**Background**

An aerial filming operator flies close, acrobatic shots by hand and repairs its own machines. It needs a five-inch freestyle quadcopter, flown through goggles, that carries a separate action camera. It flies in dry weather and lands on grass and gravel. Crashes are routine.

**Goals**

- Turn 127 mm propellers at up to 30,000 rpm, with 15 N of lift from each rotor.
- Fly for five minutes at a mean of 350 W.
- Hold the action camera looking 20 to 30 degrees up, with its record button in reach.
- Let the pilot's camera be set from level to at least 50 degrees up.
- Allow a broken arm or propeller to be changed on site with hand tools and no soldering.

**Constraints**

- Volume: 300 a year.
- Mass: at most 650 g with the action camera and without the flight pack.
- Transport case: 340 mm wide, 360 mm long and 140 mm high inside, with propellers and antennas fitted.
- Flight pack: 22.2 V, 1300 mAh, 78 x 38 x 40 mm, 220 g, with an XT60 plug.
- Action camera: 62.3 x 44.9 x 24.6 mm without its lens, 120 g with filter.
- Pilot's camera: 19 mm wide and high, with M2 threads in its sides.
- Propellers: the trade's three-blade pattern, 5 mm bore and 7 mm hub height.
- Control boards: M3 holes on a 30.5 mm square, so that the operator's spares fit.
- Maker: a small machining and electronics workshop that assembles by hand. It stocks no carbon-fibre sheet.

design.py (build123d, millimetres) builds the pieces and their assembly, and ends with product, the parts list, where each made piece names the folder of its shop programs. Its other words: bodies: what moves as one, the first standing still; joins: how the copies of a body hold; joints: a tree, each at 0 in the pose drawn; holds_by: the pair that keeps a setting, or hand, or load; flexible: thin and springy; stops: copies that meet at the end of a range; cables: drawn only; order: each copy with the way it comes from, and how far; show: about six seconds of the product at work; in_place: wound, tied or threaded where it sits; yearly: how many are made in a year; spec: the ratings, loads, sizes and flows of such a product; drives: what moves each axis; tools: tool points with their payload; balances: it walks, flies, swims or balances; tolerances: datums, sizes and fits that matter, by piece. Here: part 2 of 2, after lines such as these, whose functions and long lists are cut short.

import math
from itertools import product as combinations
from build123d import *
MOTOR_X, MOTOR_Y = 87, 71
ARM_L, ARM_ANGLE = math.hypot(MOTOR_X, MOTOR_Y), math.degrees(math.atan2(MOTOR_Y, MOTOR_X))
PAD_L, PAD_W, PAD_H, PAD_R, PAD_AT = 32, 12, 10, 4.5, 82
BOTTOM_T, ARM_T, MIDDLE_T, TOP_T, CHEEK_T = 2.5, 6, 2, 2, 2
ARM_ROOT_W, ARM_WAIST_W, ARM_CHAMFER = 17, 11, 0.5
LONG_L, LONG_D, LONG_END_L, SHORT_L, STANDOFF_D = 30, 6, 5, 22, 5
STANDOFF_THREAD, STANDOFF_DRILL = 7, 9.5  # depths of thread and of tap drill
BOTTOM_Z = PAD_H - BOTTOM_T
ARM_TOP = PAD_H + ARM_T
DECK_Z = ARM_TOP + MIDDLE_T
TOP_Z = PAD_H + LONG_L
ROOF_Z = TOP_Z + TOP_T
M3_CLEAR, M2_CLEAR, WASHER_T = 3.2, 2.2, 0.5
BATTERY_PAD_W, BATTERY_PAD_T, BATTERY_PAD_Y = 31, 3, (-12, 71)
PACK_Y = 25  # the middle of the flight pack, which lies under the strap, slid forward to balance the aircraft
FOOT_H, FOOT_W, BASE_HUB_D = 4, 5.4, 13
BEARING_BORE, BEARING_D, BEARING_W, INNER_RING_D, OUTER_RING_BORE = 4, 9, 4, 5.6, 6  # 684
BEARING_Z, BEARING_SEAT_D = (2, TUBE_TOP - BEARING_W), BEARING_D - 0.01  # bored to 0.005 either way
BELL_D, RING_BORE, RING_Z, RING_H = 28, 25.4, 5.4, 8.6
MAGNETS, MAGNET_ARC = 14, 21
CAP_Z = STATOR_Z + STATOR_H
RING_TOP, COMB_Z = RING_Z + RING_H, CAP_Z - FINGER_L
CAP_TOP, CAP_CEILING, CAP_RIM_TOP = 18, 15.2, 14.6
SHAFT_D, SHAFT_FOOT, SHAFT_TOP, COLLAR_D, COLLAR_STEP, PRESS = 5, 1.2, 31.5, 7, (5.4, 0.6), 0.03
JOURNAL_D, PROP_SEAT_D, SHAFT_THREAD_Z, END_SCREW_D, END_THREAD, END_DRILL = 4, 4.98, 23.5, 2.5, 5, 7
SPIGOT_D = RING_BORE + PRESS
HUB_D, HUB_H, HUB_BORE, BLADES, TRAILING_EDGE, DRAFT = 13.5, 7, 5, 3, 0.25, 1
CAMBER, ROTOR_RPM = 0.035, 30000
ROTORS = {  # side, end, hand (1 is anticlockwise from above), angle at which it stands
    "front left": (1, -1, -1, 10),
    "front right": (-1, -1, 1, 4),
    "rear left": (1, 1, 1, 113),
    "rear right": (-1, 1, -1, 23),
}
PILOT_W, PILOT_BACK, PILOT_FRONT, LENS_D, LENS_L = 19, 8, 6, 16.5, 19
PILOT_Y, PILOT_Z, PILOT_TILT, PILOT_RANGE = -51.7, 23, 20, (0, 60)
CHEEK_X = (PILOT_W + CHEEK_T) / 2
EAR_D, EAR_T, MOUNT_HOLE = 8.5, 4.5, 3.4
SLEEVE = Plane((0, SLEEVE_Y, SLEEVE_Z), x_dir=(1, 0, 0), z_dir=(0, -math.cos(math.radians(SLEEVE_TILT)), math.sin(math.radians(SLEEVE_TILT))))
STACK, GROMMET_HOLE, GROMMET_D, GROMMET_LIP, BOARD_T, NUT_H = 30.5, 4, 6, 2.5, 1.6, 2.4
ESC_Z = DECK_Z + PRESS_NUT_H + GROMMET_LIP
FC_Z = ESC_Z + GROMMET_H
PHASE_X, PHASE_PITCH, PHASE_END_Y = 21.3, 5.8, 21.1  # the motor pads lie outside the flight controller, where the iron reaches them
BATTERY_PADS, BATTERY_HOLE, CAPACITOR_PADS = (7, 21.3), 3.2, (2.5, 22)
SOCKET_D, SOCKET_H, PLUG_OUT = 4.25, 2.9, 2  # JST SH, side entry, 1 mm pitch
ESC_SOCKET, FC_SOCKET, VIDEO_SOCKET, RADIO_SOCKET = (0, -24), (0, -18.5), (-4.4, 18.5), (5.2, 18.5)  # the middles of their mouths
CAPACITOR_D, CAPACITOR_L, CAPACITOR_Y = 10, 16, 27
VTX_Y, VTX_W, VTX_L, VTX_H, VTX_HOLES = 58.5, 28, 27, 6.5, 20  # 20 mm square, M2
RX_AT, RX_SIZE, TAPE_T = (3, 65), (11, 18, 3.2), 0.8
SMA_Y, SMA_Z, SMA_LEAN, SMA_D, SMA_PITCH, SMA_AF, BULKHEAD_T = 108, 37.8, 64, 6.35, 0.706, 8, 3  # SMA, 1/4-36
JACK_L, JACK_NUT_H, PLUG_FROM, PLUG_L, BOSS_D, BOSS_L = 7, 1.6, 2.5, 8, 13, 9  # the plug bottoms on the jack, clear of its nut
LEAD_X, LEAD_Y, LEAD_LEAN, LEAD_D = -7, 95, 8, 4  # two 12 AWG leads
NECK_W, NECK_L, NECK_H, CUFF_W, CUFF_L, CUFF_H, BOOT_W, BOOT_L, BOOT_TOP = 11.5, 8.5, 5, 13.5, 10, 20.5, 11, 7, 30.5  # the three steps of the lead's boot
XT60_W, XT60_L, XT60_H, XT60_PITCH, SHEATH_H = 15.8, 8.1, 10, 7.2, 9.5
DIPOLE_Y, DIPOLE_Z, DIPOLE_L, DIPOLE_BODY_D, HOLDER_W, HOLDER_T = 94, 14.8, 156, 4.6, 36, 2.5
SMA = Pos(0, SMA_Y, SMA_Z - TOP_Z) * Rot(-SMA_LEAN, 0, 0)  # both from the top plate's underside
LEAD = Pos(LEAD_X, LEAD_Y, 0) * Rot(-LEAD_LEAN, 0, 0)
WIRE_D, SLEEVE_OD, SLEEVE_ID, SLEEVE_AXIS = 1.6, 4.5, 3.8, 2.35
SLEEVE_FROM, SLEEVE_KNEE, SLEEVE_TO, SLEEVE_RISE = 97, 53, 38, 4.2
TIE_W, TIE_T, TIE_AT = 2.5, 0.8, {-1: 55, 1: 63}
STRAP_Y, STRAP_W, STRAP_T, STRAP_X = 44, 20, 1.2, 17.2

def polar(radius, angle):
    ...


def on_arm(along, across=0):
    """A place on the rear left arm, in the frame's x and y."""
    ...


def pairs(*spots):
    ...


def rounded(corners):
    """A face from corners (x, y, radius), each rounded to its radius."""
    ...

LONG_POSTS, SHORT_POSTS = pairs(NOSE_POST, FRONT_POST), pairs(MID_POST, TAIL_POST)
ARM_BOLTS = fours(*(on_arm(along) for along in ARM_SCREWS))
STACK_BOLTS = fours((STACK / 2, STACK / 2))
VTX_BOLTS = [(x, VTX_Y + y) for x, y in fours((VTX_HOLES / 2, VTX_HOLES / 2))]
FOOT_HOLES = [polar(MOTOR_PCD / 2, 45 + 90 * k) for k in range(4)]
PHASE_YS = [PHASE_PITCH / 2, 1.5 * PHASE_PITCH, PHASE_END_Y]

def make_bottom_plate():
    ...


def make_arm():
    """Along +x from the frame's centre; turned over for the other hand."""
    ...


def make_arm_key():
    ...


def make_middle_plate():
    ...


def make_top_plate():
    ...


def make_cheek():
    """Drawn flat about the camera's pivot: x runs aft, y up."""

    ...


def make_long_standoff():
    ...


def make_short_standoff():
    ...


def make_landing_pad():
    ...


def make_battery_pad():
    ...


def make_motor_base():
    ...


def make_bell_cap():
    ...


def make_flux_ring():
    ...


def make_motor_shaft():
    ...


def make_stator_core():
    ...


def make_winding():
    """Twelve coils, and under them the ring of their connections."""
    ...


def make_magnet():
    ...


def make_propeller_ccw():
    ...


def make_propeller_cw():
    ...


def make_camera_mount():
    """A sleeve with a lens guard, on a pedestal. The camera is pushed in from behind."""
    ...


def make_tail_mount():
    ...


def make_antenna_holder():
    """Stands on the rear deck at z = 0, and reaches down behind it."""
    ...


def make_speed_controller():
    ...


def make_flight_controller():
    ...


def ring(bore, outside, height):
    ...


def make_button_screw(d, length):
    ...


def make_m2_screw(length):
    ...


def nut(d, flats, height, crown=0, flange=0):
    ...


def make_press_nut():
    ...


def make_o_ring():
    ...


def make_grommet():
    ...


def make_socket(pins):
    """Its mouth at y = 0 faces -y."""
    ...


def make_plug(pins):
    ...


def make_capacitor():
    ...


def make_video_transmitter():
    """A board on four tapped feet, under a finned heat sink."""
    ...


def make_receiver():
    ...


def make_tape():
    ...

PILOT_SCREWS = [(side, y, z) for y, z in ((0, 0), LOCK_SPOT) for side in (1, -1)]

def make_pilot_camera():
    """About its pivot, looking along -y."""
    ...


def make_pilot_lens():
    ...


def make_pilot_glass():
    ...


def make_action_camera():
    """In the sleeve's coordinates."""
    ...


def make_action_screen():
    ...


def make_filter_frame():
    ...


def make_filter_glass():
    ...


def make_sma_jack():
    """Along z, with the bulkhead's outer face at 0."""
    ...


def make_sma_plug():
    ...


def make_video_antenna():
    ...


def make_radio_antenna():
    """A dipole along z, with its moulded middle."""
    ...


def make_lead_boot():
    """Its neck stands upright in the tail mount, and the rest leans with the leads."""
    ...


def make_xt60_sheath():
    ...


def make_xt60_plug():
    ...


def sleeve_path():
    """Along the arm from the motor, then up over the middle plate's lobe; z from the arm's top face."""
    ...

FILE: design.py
def make_wire_sleeve():
    path, cuff = sleeve_path(), 2.6
    with BuildPart() as sleeve:
        with BuildSketch(Plane.YZ.offset(SLEEVE_FROM)):
            with Locations((0, SLEEVE_AXIS)):
                Circle(SLEEVE_OD / 2)
                Circle(SLEEVE_ID / 2, mode=Mode.SUBTRACT)
        sweep(path=path)
        with BuildSketch(Plane.YZ.offset(SLEEVE_FROM)):  # its heat-shrunk end
            with Locations((0, cuff)):
                Circle(cuff)
            with Locations((0, SLEEVE_AXIS)):
                Circle(SLEEVE_ID / 2, mode=Mode.SUBTRACT)
        extrude(amount=-13)
    return sleeve.part


def make_cable_tie():
    """Round the arm and the sleeve; z from the arm's top face."""

    def loop(more):
        w, r = ARM_WAIST_W / 2 + more, SLEEVE_OD / 2 + more
        crown = SLEEVE_AXIS + r * math.sqrt(2)
        return rounded([(w, -ARM_T - more, 0.3 + more), (w, crown - w, 0.3 + more), (0, crown, r), (-w, crown - w, 0.3 + more), (-w, -ARM_T - more, 0.3 + more)])

    with BuildPart() as tie:
        with BuildSketch(Plane.YZ):
            add(loop(TIE_T))
            with Locations((0, -ARM_T - TIE_T)):
                Rectangle(4.5, 2.2, align=(Align.CENTER, Align.MAX))
            add(loop(0), mode=Mode.SUBTRACT)
        extrude(amount=TIE_W / 2, both=True)
    return tie.part


STRAP_FRONT, STRAP_REAR = STRAP_Y - STRAP_W / 2, STRAP_Y + STRAP_W / 2
BUCKLE = Pos(-13.5, 35, 32.7) * Rot(0, -52, 0)  # from the top plate's underside, as the strap is


def strap_rows():
    """The two edges of the webbing: from its eye on the buckle, round the top plate, through the buckle, and on to its free end."""
    eye = [tuple(tuple((BUCKLE * Pos(way * STRAP_W / 2, y, z)).position) for way in (-1, 1)) for y, z in ((6, -1.3), (3.7, -1.4), (2.3, 0), (3.7, 1.4), (6, 1.8))]
    right = [((-22.5, 41.5, 23.5), (-19, 48, 36)), ((-23, 37, 19), (-26, 52, 27)), ((-23, STRAP_FRONT, 13), (-24.5, STRAP_REAR, 16))]
    half = [(STRAP_X + 3, 7), (STRAP_X + 1.5, 2), (STRAP_X, -0.2), (STRAP_X - 2, -STRAP_T / 2), (STRAP_X / 2, -STRAP_T / 2)]
    under = [((x, STRAP_FRONT, z), (x, STRAP_REAR, z)) for x, z in [(-x, z) for x, z in half] + half[:0:-1]]
    left = [((20.5, STRAP_FRONT, 9), (23, 53, 12)), ((11, 35, 17), (17, 51, 26)), ((-4, 35, 21), (3, 41, 30)), ((-19, 35, 25.5), (-8, 35, 40))]
    free_end = [((-30, 35, 40), (-15, 35, 52)), ((-38, 35, 56), (-21, 35, 63)), ((-36, 35, 68), (-24, 35, 71)), ((-32, 35, 78), (-27, 35, 79))]
    return [[Vector(point) for point in row] for row in eye + right + under + left + free_end]


def make_strap():
    rows, sections = strap_rows(), []
    runs = [(c + d - a - b).normalized() for (a, b), (c, d) in zip(rows, rows[1:])]
    for (a, b), before, after in zip(rows, runs[:1] + runs, runs + runs[-1:]):
        half = (b - a).cross(before + after).normalized() * STRAP_T / 2
        sections.append(Face(Wire.make_polygon([a + half, b + half, b - half, a - half])))
    with BuildPart() as strap:
        loft(sections)
    return strap.part


def make_buckle():
    with BuildPart() as buckle:
        with BuildSketch():
            RectangleRounded(STRAP_W + 4.4, 9, 2.8)
            RectangleRounded(STRAP_W + 1.2, 5.8, 1.2, mode=Mode.SUBTRACT)
        extrude(amount=0.8, both=True)
        fillet(buckle.edges().filter_by(Plane.XY), 0.6)
    return buckle.part


# ======== Places

ARMS = [Rot(0, 0, math.degrees(math.atan2(end * MOTOR_Y, side * MOTOR_X))) for side, end, _, _ in ROTORS.values()]
ARM_FLIPS = [Rot(0 if side == end else 180, 0, 0) for side, end, _, _ in ROTORS.values()]
STATORS = [arm * Pos(ARM_L, 0, ARM_TOP) for arm in ARMS]
BELLS = [Pos(side * MOTOR_X, end * MOTOR_Y, ARM_TOP) * Rot(0, 0, angle) for side, end, _, angle in ROTORS.values()]
HANDS = [hand for _, _, hand, _ in ROTORS.values()]
PILOT = Pos(0, PILOT_Y, PILOT_Z) * Rot(-PILOT_TILT, 0, 0)
CAMERA_SEATS = [PILOT * Pos(side * (PILOT_W / 2 + CHEEK_T), y, z) * Rot(0, side * 90, 0) for side, y, z in PILOT_SCREWS]
ACTION = Pos(0, 0, ROOF_Z) * SLEEVE.location
UNDER_ROOF = Pos(0, 0, TOP_Z)
FLIP = Rot(180, 0, 0)
LINK_SOCKETS = [Pos(*ESC_SOCKET, ESC_Z + BOARD_T), Pos(*FC_SOCKET, FC_Z + BOARD_T)]
VIDEO_PORT, RADIO_PORT = (Pos(*spot, FC_Z + BOARD_T) * Rot(0, 0, 180) for spot in (VIDEO_SOCKET, RADIO_SOCKET))

if __name__ == "__main__":
    arm, cheek, pad = make_arm(), make_cheek(), make_landing_pad()
    long_standoff, short_standoff = make_long_standoff(), make_short_standoff()
    base, core, winding, cap, flux_ring, shaft, magnet = make_motor_base(), make_stator_core(), make_winding(), make_bell_cap(), make_flux_ring(), make_motor_shaft(), make_magnet()
    inner_ring, outer_ring = ring(BEARING_BORE, INNER_RING_D, BEARING_W), ring(OUTER_RING_BORE, BEARING_D, BEARING_W)
    o_ring, washer, end_screw = make_o_ring(), ring(2.7, 6, WASHER_T), make_button_screw(END_SCREW_D, 4)
    m3_washer, wave_washer = ring(M3_CLEAR, 7, WASHER_T), ring(M2_CLEAR, 5, WASHER_T)
    propeller_cw, propeller_ccw, propeller_nut = make_propeller_cw(), make_propeller_ccw(), nut(SHAFT_D, 8, 5, crown=1.2, flange=10.5)
    m3 = {length: make_button_screw(3, length) for length in (8, 10, 12, 30)}
    m2, press_nut, lock_nut, grommet = make_m2_screw(5), make_press_nut(), nut(3, 5.5, NUT_H, crown=1.6), make_grommet()
    wire_sleeve, cable_tie, link_socket, link_plug = make_wire_sleeve(), make_cable_tie(), make_socket(8), make_plug(8)
    assembly = Compound(children=[
        Pos(0, 0, BOTTOM_Z) * make_bottom_plate(),  # Bottom plate-1
        *[place * Pos(0, 0, PAD_H + ARM_T / 2) * flip * arm for place, flip in zip(ARMS, ARM_FLIPS)],  # Arm
        Pos(0, 0, PAD_H) * make_arm_key(),  # Arm key-1
        Pos(0, 0, ARM_TOP) * make_middle_plate(),  # Middle plate-1
        UNDER_ROOF * make_top_plate(),  # Top plate-1
        *[Plane.YZ.shift_origin((0, PILOT_Y, PILOT_Z)).offset(side * CHEEK_X).location * cheek for side in (1, -1)],  # Cheek
        *[Pos(x, y, PAD_H) * long_standoff for x, y in LONG_POSTS],  # Long standoff
        *[Pos(x, y, DECK_Z) * short_standoff for x, y in SHORT_POSTS],  # Short standoff
        *[Pos(x, y, DECK_Z) * press_nut for x, y in ARM_BOLTS + STACK_BOLTS],  # Press nut
        *[Pos(x, y, BOTTOM_Z) * FLIP * m3[12] for x, y in ARM_BOLTS],  # Arm screw, thread lock
        *[Pos(x, y, z) * FLIP * m3[8] for posts, z in ((LONG_POSTS, BOTTOM_Z), (SHORT_POSTS, ARM_TOP)) for x, y in posts],  # Standoff screw, thread lock
        *[Pos(x, y, ROOF_Z) * m3[8] for x, y in SHORT_POSTS],  # Standoff screw, thread lock
        *[Pos(x, y, ROOF_Z + EAR_T) * m3[12] for x, y in LONG_POSTS],  # Mount screw, thread lock
        *[place * Pos(PAD_AT, 0, 0) * pad for place in ARMS],  # Landing pad
        Pos(0, 0, ROOF_Z) * make_battery_pad(),  # Battery pad-1
        *[place * base for place in STATORS],  # Motor base
        *[place * core for place in STATORS],  # Motor stator
        *[place * winding for place in STATORS],  # Motor winding
        *[place * Pos(0, 0, z) * outer_ring for place in STATORS for z in BEARING_Z],  # Bearing outer ring
        *[place * Pos(0, 0, z) * inner_ring for place in BELLS for z in BEARING_Z],  # Bearing inner ring
        *[place * Pos(x, y, -ARM_T) * FLIP * m3_washer for place in STATORS for x, y in FOOT_HOLES],  # Motor washer
        *[place * Pos(x, y, -ARM_T - WASHER_T) * FLIP * m3[10] for place in STATORS for x, y in FOOT_HOLES],  # Motor screw, thread lock
        *[place * shaft for place in BELLS],  # Motor shaft
        *[place * cap for place in BELLS],  # Bell cap
        *[place * flux_ring for place in BELLS],  # Flux ring
        *[place * Rot(0, 0, 360 * k / MAGNETS) * magnet for place in BELLS for k in range(MAGNETS)],  # Magnet
        *[place * Pos(0, 0, (SHAFT_FOOT + BEARING_Z[0]) / 2) * o_ring for place in BELLS],  # End play ring
        *[place * Pos(0, 0, SHAFT_FOOT) * FLIP * washer for place in BELLS],  # Shaft washer
        *[place * Pos(0, 0, SHAFT_FOOT - WASHER_T) * FLIP * end_screw for place in BELLS],  # Shaft screw, thread lock
        *[place * Pos(0, 0, CAP_TOP) * propeller_cw for place, hand in zip(BELLS, HANDS) if hand < 0],  # Propeller CW
        *[place * Pos(0, 0, CAP_TOP) * propeller_ccw for place, hand in zip(BELLS, HANDS) if hand > 0],  # Propeller CCW
        *[place * Pos(0, 0, CAP_TOP + HUB_H) * propeller_nut for place in BELLS],  # Propeller nut
        *[place * Pos(0, 0, ARM_TOP) * wire_sleeve for place in ARMS],  # Wire sleeve
        *[place * Pos(TIE_AT[end], 0, ARM_TOP) * cable_tie for place, (_, end, _, _) in zip(ARMS, ROTORS.values())],  # Cable tie
        *[Pos(x, y, BOTTOM_Z) * FLIP * m3[30] for x, y in STACK_BOLTS],  # Stack screw
        *[Pos(x, y, z - GROMMET_LIP) * grommet for z in (ESC_Z, FC_Z) for x, y in STACK_BOLTS],  # Grommet
        *[Pos(x, y, FC_Z + BOARD_T + GROMMET_LIP) * lock_nut for x, y in STACK_BOLTS],  # Stack lock nut
        Pos(0, 0, ESC_Z) * make_speed_controller(),  # Speed controller-1
        Pos(0, 0, FC_Z) * make_flight_controller(),  # Flight controller-1
        *[place * link_socket for place in LINK_SOCKETS],  # Link socket
        *[place * link_plug for place in LINK_SOCKETS],  # Link plug
        VIDEO_PORT * make_socket(6),  # Video socket-1
        VIDEO_PORT * make_plug(6),  # Video plug-1
        RADIO_PORT * make_socket(4),  # Radio socket-1
        RADIO_PORT * make_plug(4),  # Radio plug-1
        Pos(0, CAPACITOR_Y, DECK_Z + CAPACITOR_D / 2) * Rot(-90, 0, 0) * make_capacitor(),  # Capacitor-1
        Pos(0, VTX_Y, DECK_Z) * make_video_transmitter(),  # Video transmitter-1
        *[Pos(x, y, ARM_TOP) * FLIP * m2 for x, y in VTX_BOLTS],  # Transmitter screw, thread lock
        Pos(*RX_AT, TOP_Z) * make_tape(),  # Foam tape-1
        Pos(*RX_AT, TOP_Z - TAPE_T) * make_receiver(),  # Receiver-1
        PILOT * make_pilot_camera(),  # Pilot camera-1
        PILOT * Rot(90, 0, 0) * make_pilot_lens(),  # Pilot lens-1
        PILOT * Rot(90, 0, 0) * make_pilot_glass(),  # Pilot lens glass-1
        *[place * wave_washer for place in CAMERA_SEATS],  # Camera washer
        *[place * Pos(0, 0, WASHER_T) * m2 for place in CAMERA_SEATS],  # Camera screw
        ACTION * make_camera_mount(),  # Camera mount-1
        ACTION * make_action_camera(),  # Action camera-1
        ACTION * make_action_screen(),  # Action camera screen-1
        ACTION * make_filter_frame(),  # Filter frame-1
        ACTION * make_filter_glass(),  # Filter glass-1
        UNDER_ROOF * make_tail_mount(),  # Tail mount-1
        UNDER_ROOF * SMA * make_sma_jack(),  # Antenna jack-1
        UNDER_ROOF * SMA * nut(SMA_D, SMA_AF, JACK_NUT_H),  # Jack nut-1
        UNDER_ROOF * SMA * make_sma_plug(),  # Antenna plug-1
        UNDER_ROOF * SMA * make_video_antenna(),  # Video antenna-1
        UNDER_ROOF * LEAD * make_lead_boot(),  # Lead boot-1
        UNDER_ROOF * LEAD * Pos(0, 0, BOOT_TOP) * make_xt60_sheath(),  # XT60 sheath-1
        UNDER_ROOF * LEAD * Pos(0, 0, BOOT_TOP + SHEATH_H) * make_xt60_plug(),  # XT60 battery plug-1
        Pos(0, 0, DECK_Z) * make_antenna_holder(),  # Antenna holder-1
        Pos(0, DIPOLE_Y, DIPOLE_Z) * Rot(0, 90, 0) * make_radio_antenna(),  # Radio antenna-1
        UNDER_ROOF * make_strap(),  # Battery strap-1
        UNDER_ROOF * BUCKLE * make_buckle(),  # Buckle-1
    ])


# ======== Wiring
# Rails
#   Battery  22.2 V (25.2 full) from a 6S 1300 mAh pack on the XT60 plug, 16 A in the mean, 48 A at rated torque and 160 A in bursts of 10 s, two 12 AWG
#            leads to J1 and J2 of the speed controller, with the 470 uF capacitor and a 32.5 V surge clamp across them; the bridges bear 40 V.
#            No switch or fuse: the radio arms and stops the motors, the drivers cut off at 200 A, the plug isolates.
#   12 V     gate drive, from each motor controller's own regulator;  3.3 V for them from the speed controller's regulator
#   9 V 0.8 A, 5 V 0.5 A and 3.3 V 0.2 A from the flight controller's converters, fed through the link harness
# Loads
#   Motors (18 A rated, 40 A peak): three 20 AWG wires each, from the speed controller's side pads through the arm's sleeve; no brake, no encoder:
#            three comparators a motor hold its back EMF against a star point
#   Speed controller: link harness, with battery, ground, current, telemetry and four DShot signals
#   Video transmitter: 9 V, ground and a serial pair from the video socket; it feeds the pilot camera by its cable, and the antenna by coax
#   Receiver: 5 V, ground and a serial pair from the radio socket; coax to the T antenna.  Gyro and voltage divider: on the flight controller
#   The action camera runs on its own cell.
# Cooling: the stack is open at both sides, and the speed controller needs the propellers' wash for anything above hovering current.
# The motor wires and battery leads lie flat on their pads, and are soldered from above; the pads' plated holes fill and anchor them through all layers


def cable(d, colour, points, first=None, last=None, starts_on="frame"):
    """A cable through points; its direction at each is that of its neighbours, unless given for an end."""
    points = [Vector(point) for point in points]
    ways = [points[min(k + 1, len(points) - 1)] - points[max(k - 1, 0)] for k in range(len(points))]
    ways = [Vector(first or ways[0]), *ways[1:-1], Vector(last or ways[-1])]
    bodies = [starts_on] + ["frame"] * (len(points) - 1)
    return {"d": d, "finish": f"{colour} rubber", "through": [[body, list(point), list(way.normalized())] for body, point, way in zip(bodies, points, ways)]}


def spot(place, x, y, z):
    return (place * Pos(x, y, z)).position


def phase_wire(side, end, k):
    """From the winding through the sleeve to its pad under the bell and at the board."""
    across, up = polar(0.98, (150, 270, 30)[k])
    path, pad_y, pad_z = sleeve_path(), PHASE_YS[k], ESC_Z + BOARD_T + WIRE_D / 2
    run = [(ARM_L - 8, 1.9 * (k - 1), 3.6), (ARM_L - 12.5, 1.6 * across, SLEEVE_AXIS + 0.6 * up)]
    run += [((path @ t).X, across, (path @ t).Z + up) for t in (0, 0.1, 0.35, 0.65, 0.735, 0.8, 0.87, 0.935, 1)]
    points = [(*on_arm(along, aside), ARM_TOP + z) for along, aside, z in run]
    points += [((28, 13, pad_z), (25.7, 16, pad_z - 0.6), (25, 22, pad_z))[k], (PHASE_X, pad_y, pad_z)]
    return cable(WIRE_D, "black", [(side * x, end * y, z) for x, y, z in points], last=(-side, (-0.9, -1.2, -0.1)[k] * end, 0))


def battery_lead(side):
    x, y = BATTERY_PADS
    z, boot = ESC_Z + BOARD_T + LEAD_D / 2, UNDER_ROOF * LEAD
    under_roof = LEAD_X + 0.8 + side * 2.1
    points = [(side * x, y, z), (side * 8, 32, z + 1.5), (side * 8, 44, 30), ((side * 8 + under_roof) / 2, 60, 29.5), (under_roof, 80, 26.8), (under_roof - 0.5, 90, 30.5)]
    points += [spot(boot, side * 2.1, 0, -2), spot(boot, side * 2.1, 0, NECK_H), spot(boot, side * 2.1, 0, CUFF_H), spot(boot, side * XT60_PITCH / 2, 0, BOOT_TOP + 4)]
    return cable(LEAD_D, "red" if side < 0 else "black", points, first=(0, 1, 0))


def plug_wire(place, pins, k):
    """Where wire k leaves a plug."""
    return spot(place, k - (pins - 1) / 2, -PLUG_OUT, 1.5)


def link_wire(k):
    low, high = (plug_wire(place, 8, k) for place in LINK_SOCKETS)
    return cable(0.7, ("white", "white", "white", "white", "green", "yellow", "black", "red")[k], [low, Vector(low.X, low.Y - 3.3, (low.Z + high.Z) / 2), Vector(low.X, low.Y, high.Z), high], (0, -1, 0), (0, 1, 0))


def serial_wires(place, pins, way):
    """Supply, ground and a serial pair, side by side along way."""
    return [cable(0.7, colour, [plug_wire(place, pins, k), *((x + 0.9 * (1.5 - k), y, z) for x, y, z in way)], (0, 1, 0)) for k, colour in enumerate(("red", "black", "yellow", "white"))]


VTX_TOP, RX_Z = DECK_Z + VTX_H, TOP_Z - TAPE_T - RX_SIZE[2] / 2
CABLES = [
    *[phase_wire(side, end, k) for side, end, _, _ in ROTORS.values() for k in range(3)],
    *[battery_lead(side) for side in (1, -1)],
    *[cable(0.6, "grey", [(x, CAPACITOR_Y, DECK_Z + CAPACITOR_D / 2 + 1.6), (x, y + 2.5, ESC_Z + BOARD_T + 0.7), (x, y, ESC_Z + BOARD_T + 0.3)]) for x, y in pairs(CAPACITOR_PADS)],
    *[link_wire(k) for k in range(8)],
    *serial_wires(VIDEO_PORT, 6, [(-2.5, 30, 31.6), (-2.5, 42, 30), (-2.5, 48, VTX_TOP)]),
    *serial_wires(RADIO_PORT, 4, [(4.5, 30, 34), (RX_AT[0], 42, 36.5), (RX_AT[0], RX_AT[1] - RX_SIZE[1] / 2, RX_Z)]),
    cable(1.6, "black", [spot(PILOT, 4, PILOT_BACK, 3), (5, -36.5, 21.5), (6, -31, 25.5), (6.5, -28.5, 32), (5.5, -23, 35.7), (4, -16, 36), (0.5, 15, 36), (0.8, 30, 33.5), (1.5, 42, 30), (2, 48, VTX_TOP)], (0, 1, -0.3), starts_on="pilot camera"),
    cable(1.4, "black", [(7, VTX_Y + VTX_L / 2, VTX_TOP - 1.5), (6, 82, 24.5), (1.5, 93, 29.3), spot(UNDER_ROOF * SMA, 0, 0, -9)], (0, 1, 0), (0, *polar(1, 90 - SMA_LEAN))),
    cable(1.1, "black", [(1.5, RX_AT[1] + RX_SIZE[1] / 2, RX_Z), (1, 79.5, 32), (0.3, 83, 22), (0, DIPOLE_Y - DIPOLE_BODY_D / 2, DIPOLE_Z)], (0, 1, -0.3), (0, 1, 0)),
]


# ======== The product


def copies(name, count, first=1):
    return [f"{name}-{k}" for k in range(first, first + count)]


def made(name, material, finish, **more):
    return {name: {"folder": name.lower().replace(" ", "_"), "material": material, "finish": finish, **more}}


def thread(male, d, pitch, start, end):
    return {"male": male, "d": d, "pitch": pitch, "from": list(start), "to": list(end)}


def step(names, way=(0, 0, 1), travel=40):
    return {"put": [names] if isinstance(names, str) else names, "from": list(way), "travel": travel}


def rotor_parts(n):
    hand, number = ("CCW", HANDS[:n].count(1)) if HANDS[n - 1] > 0 else ("CW", HANDS[:n].count(-1))
    single = ["Motor shaft", "Bell cap", "Flux ring", "End play ring", "Shaft washer", "Shaft screw, thread lock", "Propeller nut"]
    return [f"{name}-{n}" for name in single] + magnets(n) + copies("Bearing inner ring", 2, 2 * n - 1) + [f"Propeller {hand}-{number}"]


def magnets(n):
    return copies("Magnet", MAGNETS, MAGNETS * (n - 1) + 1)


def motor_joins(n):
    joins = [[f"Motor stator-{n}", f"Motor base-{n}", "glue"], [f"Bell cap-{n}", f"Motor shaft-{n}", "press"], [f"Flux ring-{n}", f"Bell cap-{n}", "press"]]
    # The journal is ground to js5, a light press in the inner rings, so that a damaged bell can be pushed out
    joins += [[race, f"{seat}-{n}", "press"] for kind, seat in (("outer", "Motor base"), ("inner", "Motor shaft")) for race in copies(f"Bearing {kind} ring", 2, 2 * n - 1)]
    joins += [[magnet, f"{seat}-{n}", "glue"] for magnet in magnets(n) for seat in ("Flux ring", "Bell cap")]  # the epoxy fills each pocket
    return joins + [[f"Landing pad-{n}", f"Arm-{n}", "glue"], [f"Cable tie-{n}", f"Arm-{n}", "tie"], [f"Cable tie-{n}", f"Wire sleeve-{n}", "tie"]]


def motor_steps(n):
    bearing = lambda k: [f"Bearing outer ring-{k}", f"Bearing inner ring-{k}"]
    # Poles alternate from pocket to pocket. Once the glue has set, the bell is balanced in two planes to G2.5 with epoxy putty in the cap's recess
    bell = [step(f"Bell cap-{n}"), step(f"Motor shaft-{n}", BELOW), step(f"Flux ring-{n}", BELOW), step(magnets(n), BELOW)]
    # A tube through the empty lower seat backs the upper inner ring while the shaft goes in; then a flat punch presses both rings of the lower bearing, with the cap on the anvil
    motor = [step(f"Motor base-{n}"), step(bearing(2 * n)), step([f"Motor stator-{n}", f"Motor winding-{n}"]), step(f"@bell {n}"), step(bearing(2 * n - 1), BELOW)]
    motor += [step(f"{name}-{n}", BELOW) for name in ("End play ring", "Shaft washer", "Shaft screw, thread lock")]
    return [{"group": f"bell {n}", "steps": bell}, {"group": f"motor {n}", "steps": motor}]


BELOW, LEFT, RIGHT, AHEAD, ASTERN = (0, 0, -1), (1, 0, 0), (-1, 0, 0), (0, -1, 0), (0, 1, 0)
ALONG_SMA = (0, *polar(1, 90 - SMA_LEAN))
MOTORS = range(1, len(ROTORS) + 1)
CARBON, BLUE, GREEN, BLACK = "#2c2e31 plastic", "#1457d6 anodised aluminium", "#5ff03c plastic", "#1c1c1e plastic"
STATOR, PILOT_UNIT, ACTION_UNIT = "wound stator 2207, 12 teeth, 1750 rpm/V, 22.2 V 40 A, sensorless", "HD pilot camera 19 mm, 5 V 1 W", "action camera with its own cell and ND filter"
PIGTAIL, ANTENNA = "XT60 battery plug with sheath and 12 AWG leads, 60 A", "5.8 GHz antenna with SMA plug"
STANDOFF_THREADS = lambda length: [thread(False, 3, 0.5, (0, 0, 0), (0, 0, STANDOFF_THREAD)), thread(False, 3, 0.5, (0, 0, length), (0, 0, length - STANDOFF_THREAD))]
PILOT_PARTS = ["Pilot camera-1", "Pilot lens-1", "Pilot lens glass-1"]

product = {
    "name": "5-inch freestyle FPV quadcopter",
    "yearly": 300,
    "pieces": {
        **{name: piece for plate in ("Bottom plate", "Arm", "Arm key", "Middle plate", "Top plate", "Cheek") for name, piece in made(plate, "phenolic laminate", CARBON).items()},
        **made("Long standoff", "aluminium 6061-T6", "#45484e anodised aluminium", threads=STANDOFF_THREADS(LONG_L)),
        **made("Short standoff", "aluminium 6061-T6", "#1390d8 anodised aluminium", threads=STANDOFF_THREADS(SHORT_L)),
        **made("Landing pad", "foam", "#232427 foam"),
        **made("Battery pad", "rubber EPDM", "#3a3c42 rubber"),
        **made("Motor base", "aluminium 7075-T6", BLUE, threads=[thread(False, 3, 0.5, (x, y, 0), (x, y, FOOT_H)) for x, y in FOOT_HOLES]),
        **made("Bell cap", "aluminium 7075-T6", BLUE),
        **made("Flux ring", "mild steel S235", "#26241f paint"),
        **made("Motor shaft", "stainless steel 420", "stainless steel", threads=[
            thread(True, SHAFT_D, 0.8, (0, 0, SHAFT_TOP), (0, 0, SHAFT_THREAD_Z)), thread(False, END_SCREW_D, 0.45, (0, 0, SHAFT_FOOT), (0, 0, SHAFT_FOOT + END_THREAD))]),
        **made("Camera mount", "TPU", "#303748 plastic"),
        **made("Tail mount", "TPU", "#2e3038 plastic"),
        **made("Antenna holder", "TPU", "#1fb4d2 plastic"),
        **made("Speed controller", "FR4", BLACK),
        **made("Flight controller", "FR4", BLACK),
        **{f"Propeller {hand}": {"bought": f"three-blade propeller 5 x 4.3, {hand}, 5 mm bore, balanced", "material": "PC", "finish": GREEN, "grams": 4} for hand in ("CW", "CCW")},
        "Press nut": {"bought": "CLINCH M3"},  # in laminate it is the broaching kind, with a knurled shank
        "Arm screw, thread lock": {"bought": "ISO7380 M3x12", "finish": "blackened steel"},
        "Standoff screw, thread lock": {"bought": "ISO7380 M3x8", "finish": "blackened steel"},
        "Mount screw, thread lock": {"bought": "ISO7380 M3x12"},
        "Motor screw, thread lock": {"bought": "ISO7380 M3x10", "finish": "blackened steel"},
        "Motor washer": {"bought": "ISO7089 M3"},  # keeps the screw's tip 1 mm from the winding
        "Shaft screw, thread lock": {"bought": "ISO7380 M2.5x4"},
        "Shaft washer": {"bought": "ISO7089 M2.5"},
        "End play ring": {"bought": "ORING 4x1"},
        "Stack screw": {"bought": "ISO7380 M3x30"},
        "Stack lock nut": {"bought": "ISO10511 M3"},
        "Transmitter screw, thread lock": {"bought": "ISO4762 M2x5", "finish": "blackened steel"},
        "Camera screw": {"bought": "ISO4762 M2x5", "finish": "blackened steel"},
        "Camera washer": {"bought": "DIN137 M2", "finish": "blackened steel"},  # screwed flat to clamp the tilt, slackened to set it
        "Bearing outer ring": {"bought": "BEARING 684"},
        "Bearing inner ring": {"bought": "BEARING 684"},
        "Motor stator": {"bought": STATOR, "material": "electrical steel M270-35A", "finish": "#24352c paint", "grams": 9},
        "Motor winding": {"bought": STATOR, "material": "copper", "finish": "copper", "grams": 5.5},
        "Magnet": {"bought": "neodymium arc magnet N48SH 4.4 x 1.5 x 7", "finish": "nickel", "grams": 0.34},
        "Propeller nut": {"bought": "flanged nylon-insert nut M5, aluminium", "material": "aluminium 6061-T6", "finish": "#2f52dc paint", "grams": 0.7, "threads": [thread(False, SHAFT_D, 0.8, (0, 0, 0), (0, 0, 5))]},
        "Wire sleeve": {"bought": "braided cable sleeve 4 mm with heat-shrunk end", "material": "fabric", "finish": "#1c35cf plastic", "grams": 0.5, "flexible": True},
        "Cable tie": {"bought": "cable tie 2.5 x 100", "material": "PA6", "finish": "#2c3540 plastic", "grams": 0.15, "flexible": True},
        "Grommet": {"bought": "M3 x 6.6 damping grommet for a 4 mm hole", "material": "silicone", "finish": "#4d8d92 rubber", "grams": 0.1},
        "Link socket": {"bought": "JST SH socket SM08B-SRSS-TB", "material": "PA6", "finish": "#e8e2d0 plastic", "grams": 0.2},
        "Video socket": {"bought": "JST SH socket SM06B-SRSS-TB", "material": "PA6", "finish": "#e8e2d0 plastic", "grams": 0.15},
        "Radio socket": {"bought": "JST SH socket SM04B-SRSS-TB", "material": "PA6", "finish": "#e8e2d0 plastic", "grams": 0.1},
        "Link plug": {"bought": "JST SH plug SHR-08V-S", "material": "PA6", "finish": "white plastic", "grams": 0.1},
        "Video plug": {"bought": "JST SH plug SHR-06V-S", "material": "PA6", "finish": "white plastic", "grams": 0.1},
        "Radio plug": {"bought": "JST SH plug SHR-04V-S", "material": "PA6", "finish": "white plastic", "grams": 0.1},
        "Capacitor": {"bought": "low-ESR capacitor 470 uF 35 V, 10 x 16", "finish": BLACK, "grams": 2},
        "Video transmitter": {"bought": "HD video transmitter 5.8 GHz with heat sink, 9 V 5 W", "material": "aluminium 6061-T6", "finish": "#b9aa98 paint", "grams": 8,
                              "threads": [thread(False, 2, 0.4, (x, y - VTX_Y, 0), (x, y - VTX_Y, VTX_H)) for x, y in VTX_BOLTS]},
        "Foam tape": {"bought": "double-sided foam tape 0.8 mm", "material": "foam", "finish": "grey rubber", "grams": 0.1},
        "Receiver": {"bought": "868 MHz radio receiver in its sleeve, 5 V 0.5 W", "finish": BLACK, "grams": 1},
        "Pilot camera": {"bought": PILOT_UNIT, "finish": "#2222b8 plastic", "grams": 5,  # its threads are brass inserts
                         "threads": [thread(False, 2, 0.4, (side * PILOT_W / 2, y, z), (side * (PILOT_W / 2 - 4), y, z)) for side, y, z in PILOT_SCREWS]},
        "Pilot lens": {"bought": PILOT_UNIT, "finish": "#2a2a2e plastic", "grams": 3},
        "Pilot lens glass": {"bought": PILOT_UNIT, "material": "glass", "finish": "#2a1219 plastic", "grams": 0.4},
        "Action camera": {"bought": ACTION_UNIT, "finish": "#2b2d30 plastic", "grams": 112},
        "Action camera screen": {"bought": ACTION_UNIT, "material": "glass", "finish": "#4a7396 plastic", "grams": 0.5},
        "Filter frame": {"bought": ACTION_UNIT, "finish": "copper", "grams": 1.5},
        "Filter glass": {"bought": ACTION_UNIT, "material": "glass", "finish": "#2e1a0a plastic", "grams": 4},
        "Antenna jack": {"bought": "SMA bulkhead jack on coax", "material": "brass C360", "finish": "brass", "grams": 2.5, "threads": [thread(True, SMA_D, SMA_PITCH, (0, 0, JACK_L), (0, 0, -1))]},
        "Jack nut": {"bought": "SMA bulkhead nut 1/4-36", "material": "brass C360", "finish": "brass", "grams": 0.3, "threads": [thread(False, SMA_D, SMA_PITCH, (0, 0, 0), (0, 0, JACK_NUT_H))]},
        "Antenna plug": {"bought": ANTENNA, "material": "brass C360", "finish": "brass", "grams": 2, "threads": [thread(False, SMA_D, SMA_PITCH, (0, 0, PLUG_FROM), (0, 0, JACK_L))]},
        "Video antenna": {"bought": ANTENNA, "finish": "#2b3046 plastic", "grams": 8},
        "Lead boot": {"bought": PIGTAIL, "material": "rubber", "finish": "#2c2c38 rubber", "grams": 2},
        "XT60 sheath": {"bought": PIGTAIL, "material": "PA6", "finish": "#38383a plastic", "grams": 1.5},

        "XT60 battery plug": {"bought": PIGTAIL, "material": "PA6", "finish": "#f08c10 plastic", "grams": 3.5},
        "Radio antenna": {"bought": "868 MHz T antenna with a soft moulded middle", "material": "TPE", "finish": BLACK, "grams": 3.5},
        "Battery strap": {"bought": "hook-and-loop battery strap 20 x 220 with buckle", "material": "fabric", "finish": "#26241f fabric", "grams": 4, "flexible": True},
        "Buckle": {"bought": "hook-and-loop battery strap 20 x 220 with buckle", "finish": "stainless steel", "grams": 1},
    },
    "bodies": {"frame": [], **{f"{name} rotor": rotor_parts(n) for n, name in zip(MOTORS, ROTORS)}, "pilot camera": PILOT_PARTS + copies("Camera screw", 4) + copies("Camera washer", 4)},
    "joins": [
        *[join for n in MOTORS for join in motor_joins(n)],
        *[[name, "Middle plate-1", "press"] for name in copies("Press nut", 12)],
        *[[name, holder, "snap"] for holder, first in (("Speed controller-1", 1), ("Flight controller-1", 5)) for name in copies("Grommet", 4, first)],
        ["Link socket-1", "Speed controller-1", "solder"],
        *[[name, "Flight controller-1", "solder"] for name in ("Link socket-2", "Video socket-1", "Radio socket-1")],
        *[[f"{kind} plug-{n}", f"{kind} socket-{n}", "press"] for kind, n in (("Link", 1), ("Link", 2), ("Video", 1), ("Radio", 1))],  # friction locks, pulled by hand
        *[[name, post, "press"] for name in ("Tail mount-1", "Antenna holder-1") for post in copies("Short standoff", 2, 3)],
        ["Capacitor-1", "Middle plate-1", "glue"],
        ["Foam tape-1", "Top plate-1", "glue"],
        ["Receiver-1", "Foam tape-1", "glue"],
        ["Battery pad-1", "Top plate-1", "glue"],
        ["Battery strap-1", "Top plate-1", "tie"],  # looped loosely round the plate until it is drawn tight over the pack
        ["Lead boot-1", "Tail mount-1", "press"],
        ["Radio antenna-1", "Antenna holder-1", "snap"],
        ["Action camera-1", "Camera mount-1", "snap"],
        ["Filter frame-1", "Action camera-1", "press"],
        ["Filter glass-1", "Filter frame-1", "glue"],
        ["XT60 battery plug-1", "XT60 sheath-1", "press"],  # it clips on
    ],
    "joints": [
        *[{"name": f"{name} rotor", "type": "hinge", "on": "frame", "moves": f"{name} rotor", "at": [side * MOTOR_X, end * MOTOR_Y, ARM_TOP + CAP_Z], "axis": [0, 0, hand]} for name, (side, end, hand, _) in ROTORS.items()],
        {"name": "camera tilt", "type": "hinge", "on": "frame", "moves": "pilot camera", "at": [0, PILOT_Y, PILOT_Z], "axis": [-1, 0, 0],
         "range": [tilt - PILOT_TILT for tilt in PILOT_RANGE], "holds_by": ["Camera washer-1", "Cheek-1"]},
    ],
    "stops": [{"joint": "camera tilt", "at": tilt - PILOT_TILT, "between": ["Camera screw-3", "Cheek-1"]} for tilt in PILOT_RANGE],
    "drives": [{"joint": f"{name} rotor", "by": [f"Motor stator-{n}", f"Flux ring-{n}"], "rated": 0.1, "peak": 0.2, "speed": ROTOR_RPM * 6} for n, name in zip(MOTORS, ROTORS)],
    "tools": [{"on": "Battery pad-1", "at": [0, PACK_Y, ROOF_Z + BATTERY_PAD_T], "payload_kg": 0.22}],  # the flight pack, 78 x 38 x 40
    "balances": True,
    "cables": CABLES,
    "order": [
        {"group": "rear deck", "steps": [
            step("Middle plate-1"), step(copies("Press nut", 12)), step("Antenna holder-1"),
            step(copies("Short standoff", 4)), step(copies("Standoff screw, thread lock", 4, 5), BELOW), step("Video transmitter-1"), step(copies("Transmitter screw, thread lock", 4), BELOW)]},
        *[group for n in MOTORS for group in motor_steps(n)],
        {"group": "speed controller", "steps": [step("Speed controller-1"), step("Link socket-1"), step(copies("Grommet", 4))]},
        {"group": "flight controller", "steps": [step("Flight controller-1"), step(["Link socket-2", "Video socket-1", "Radio socket-1"]), step(copies("Grommet", 4, 5))]},
        {"group": "camera cage", "steps": [step(PILOT_PARTS), step("Cheek-1", LEFT), step("Cheek-2", RIGHT),
                                           *[step([f"{name}-{n}", f"{name}-{n + 2}"], way) for name in ("Camera washer", "Camera screw") for n, way in ((1, LEFT), (2, RIGHT))]]},
        {"group": "tail", "steps": [step("Tail mount-1"), step("Antenna jack-1", [-v for v in ALONG_SMA]), step("Jack nut-1", ALONG_SMA), step(["Antenna plug-1", "Video antenna-1"], ALONG_SMA),
                                    step(["Lead boot-1", "XT60 sheath-1", "XT60 battery plug-1"])]},
        {"group": "roof", "steps": [step("Top plate-1"), step("Foam tape-1", BELOW), step("Receiver-1", BELOW), step("Battery pad-1")]},
        step("Bottom plate-1"), step("Arm key-1"), step(copies("Arm", 4)), step("@rear deck"), step(copies("Arm screw, thread lock", 8), BELOW), step(copies("Stack screw", 4), BELOW),
        step(copies("Long standoff", 4)), step(copies("Standoff screw, thread lock", 4), BELOW),
        *[step(f"@motor {n}") for n in MOTORS], step(copies("Motor washer", 16), BELOW), step(copies("Motor screw, thread lock", 16), BELOW),
        step(copies("Wire sleeve", 4)), {"put": copies("Cable tie", 4), "in_place": "tied"}, step(copies("Landing pad", 4), BELOW),
        step("@speed controller"), step("Capacitor-1"), step("Radio antenna-1"), step("@tail"),
        # The motor wires, the capacitor and the battery leads, which came down through the tail mount, are soldered now, while the speed controller lies open
        step("@flight controller"), step(copies("Stack lock nut", 4)), step(copies("Link plug", 2), AHEAD, 6), step(["Video plug-1", "Radio plug-1"], ASTERN, 6),
        step("@camera cage"), step("@roof"), step(copies("Standoff screw, thread lock", 4, 9)),
        step("Camera mount-1"), step(copies("Mount screw, thread lock", 4), travel=80),
        {"put": ["Battery strap-1", "Buckle-1"], "in_place": "threaded"},
        step(copies("Propeller CW", 2) + copies("Propeller CCW", 2), travel=10), step(copies("Propeller nut", 4)),
        # The camera goes in lens first under the upper lip, and its lower edge follows over the top plate
        {"put": ["Action camera-1", "Action camera screen-1"], "path": [list(SLEEVE.z_dir * -21), [0, 4, 0], [0, 12, 4]]},
        step(["Filter frame-1", "Filter glass-1"], SLEEVE.z_dir, 15),
    ],
    "show": [
        {"move": {"camera tilt": PILOT_RANGE[0] - PILOT_TILT}, "seconds": 0.5},
        {"move": {"camera tilt": PILOT_RANGE[1] - PILOT_TILT}, "seconds": 1},
        {"move": {"camera tilt": 5, **{f"{name} rotor": 360 for name in ROTORS}}, "seconds": 1.5},
        {"move": {f"{name} rotor": 3960 for name in ROTORS}, "seconds": 3, "steady": True},
    ],
    "tolerances": {
        "Motor base": {"features": [{"at": [BEARING_SEAT_D / 2, 0, z + BEARING_W / 2], "size": [-0.005, 0.005]} for z in BEARING_Z]},
        **{name: {"features": [{"at": [d / 2, 0, (CAP_Z + RING_TOP) / 2], "size": band}]} for name, d, band in (("Flux ring", RING_BORE, "JS7"), ("Bell cap", SPIGOT_D, "js7"))},
    },
    "spec": {
        "grams": 550,  # an estimate, with the action camera and without the 220 g pack
        "volts": 22.2,
        "watts": 350,  # the mean of a five-minute flight
        "rpm": ROTOR_RPM,
        "mates": [["Middle plate-1", "holes 30.5"]],
        "loads": [{"on": f"Motor base-{n}", "newtons": 15, "way": [0, 0, 1]} for n in MOTORS],
    },
}
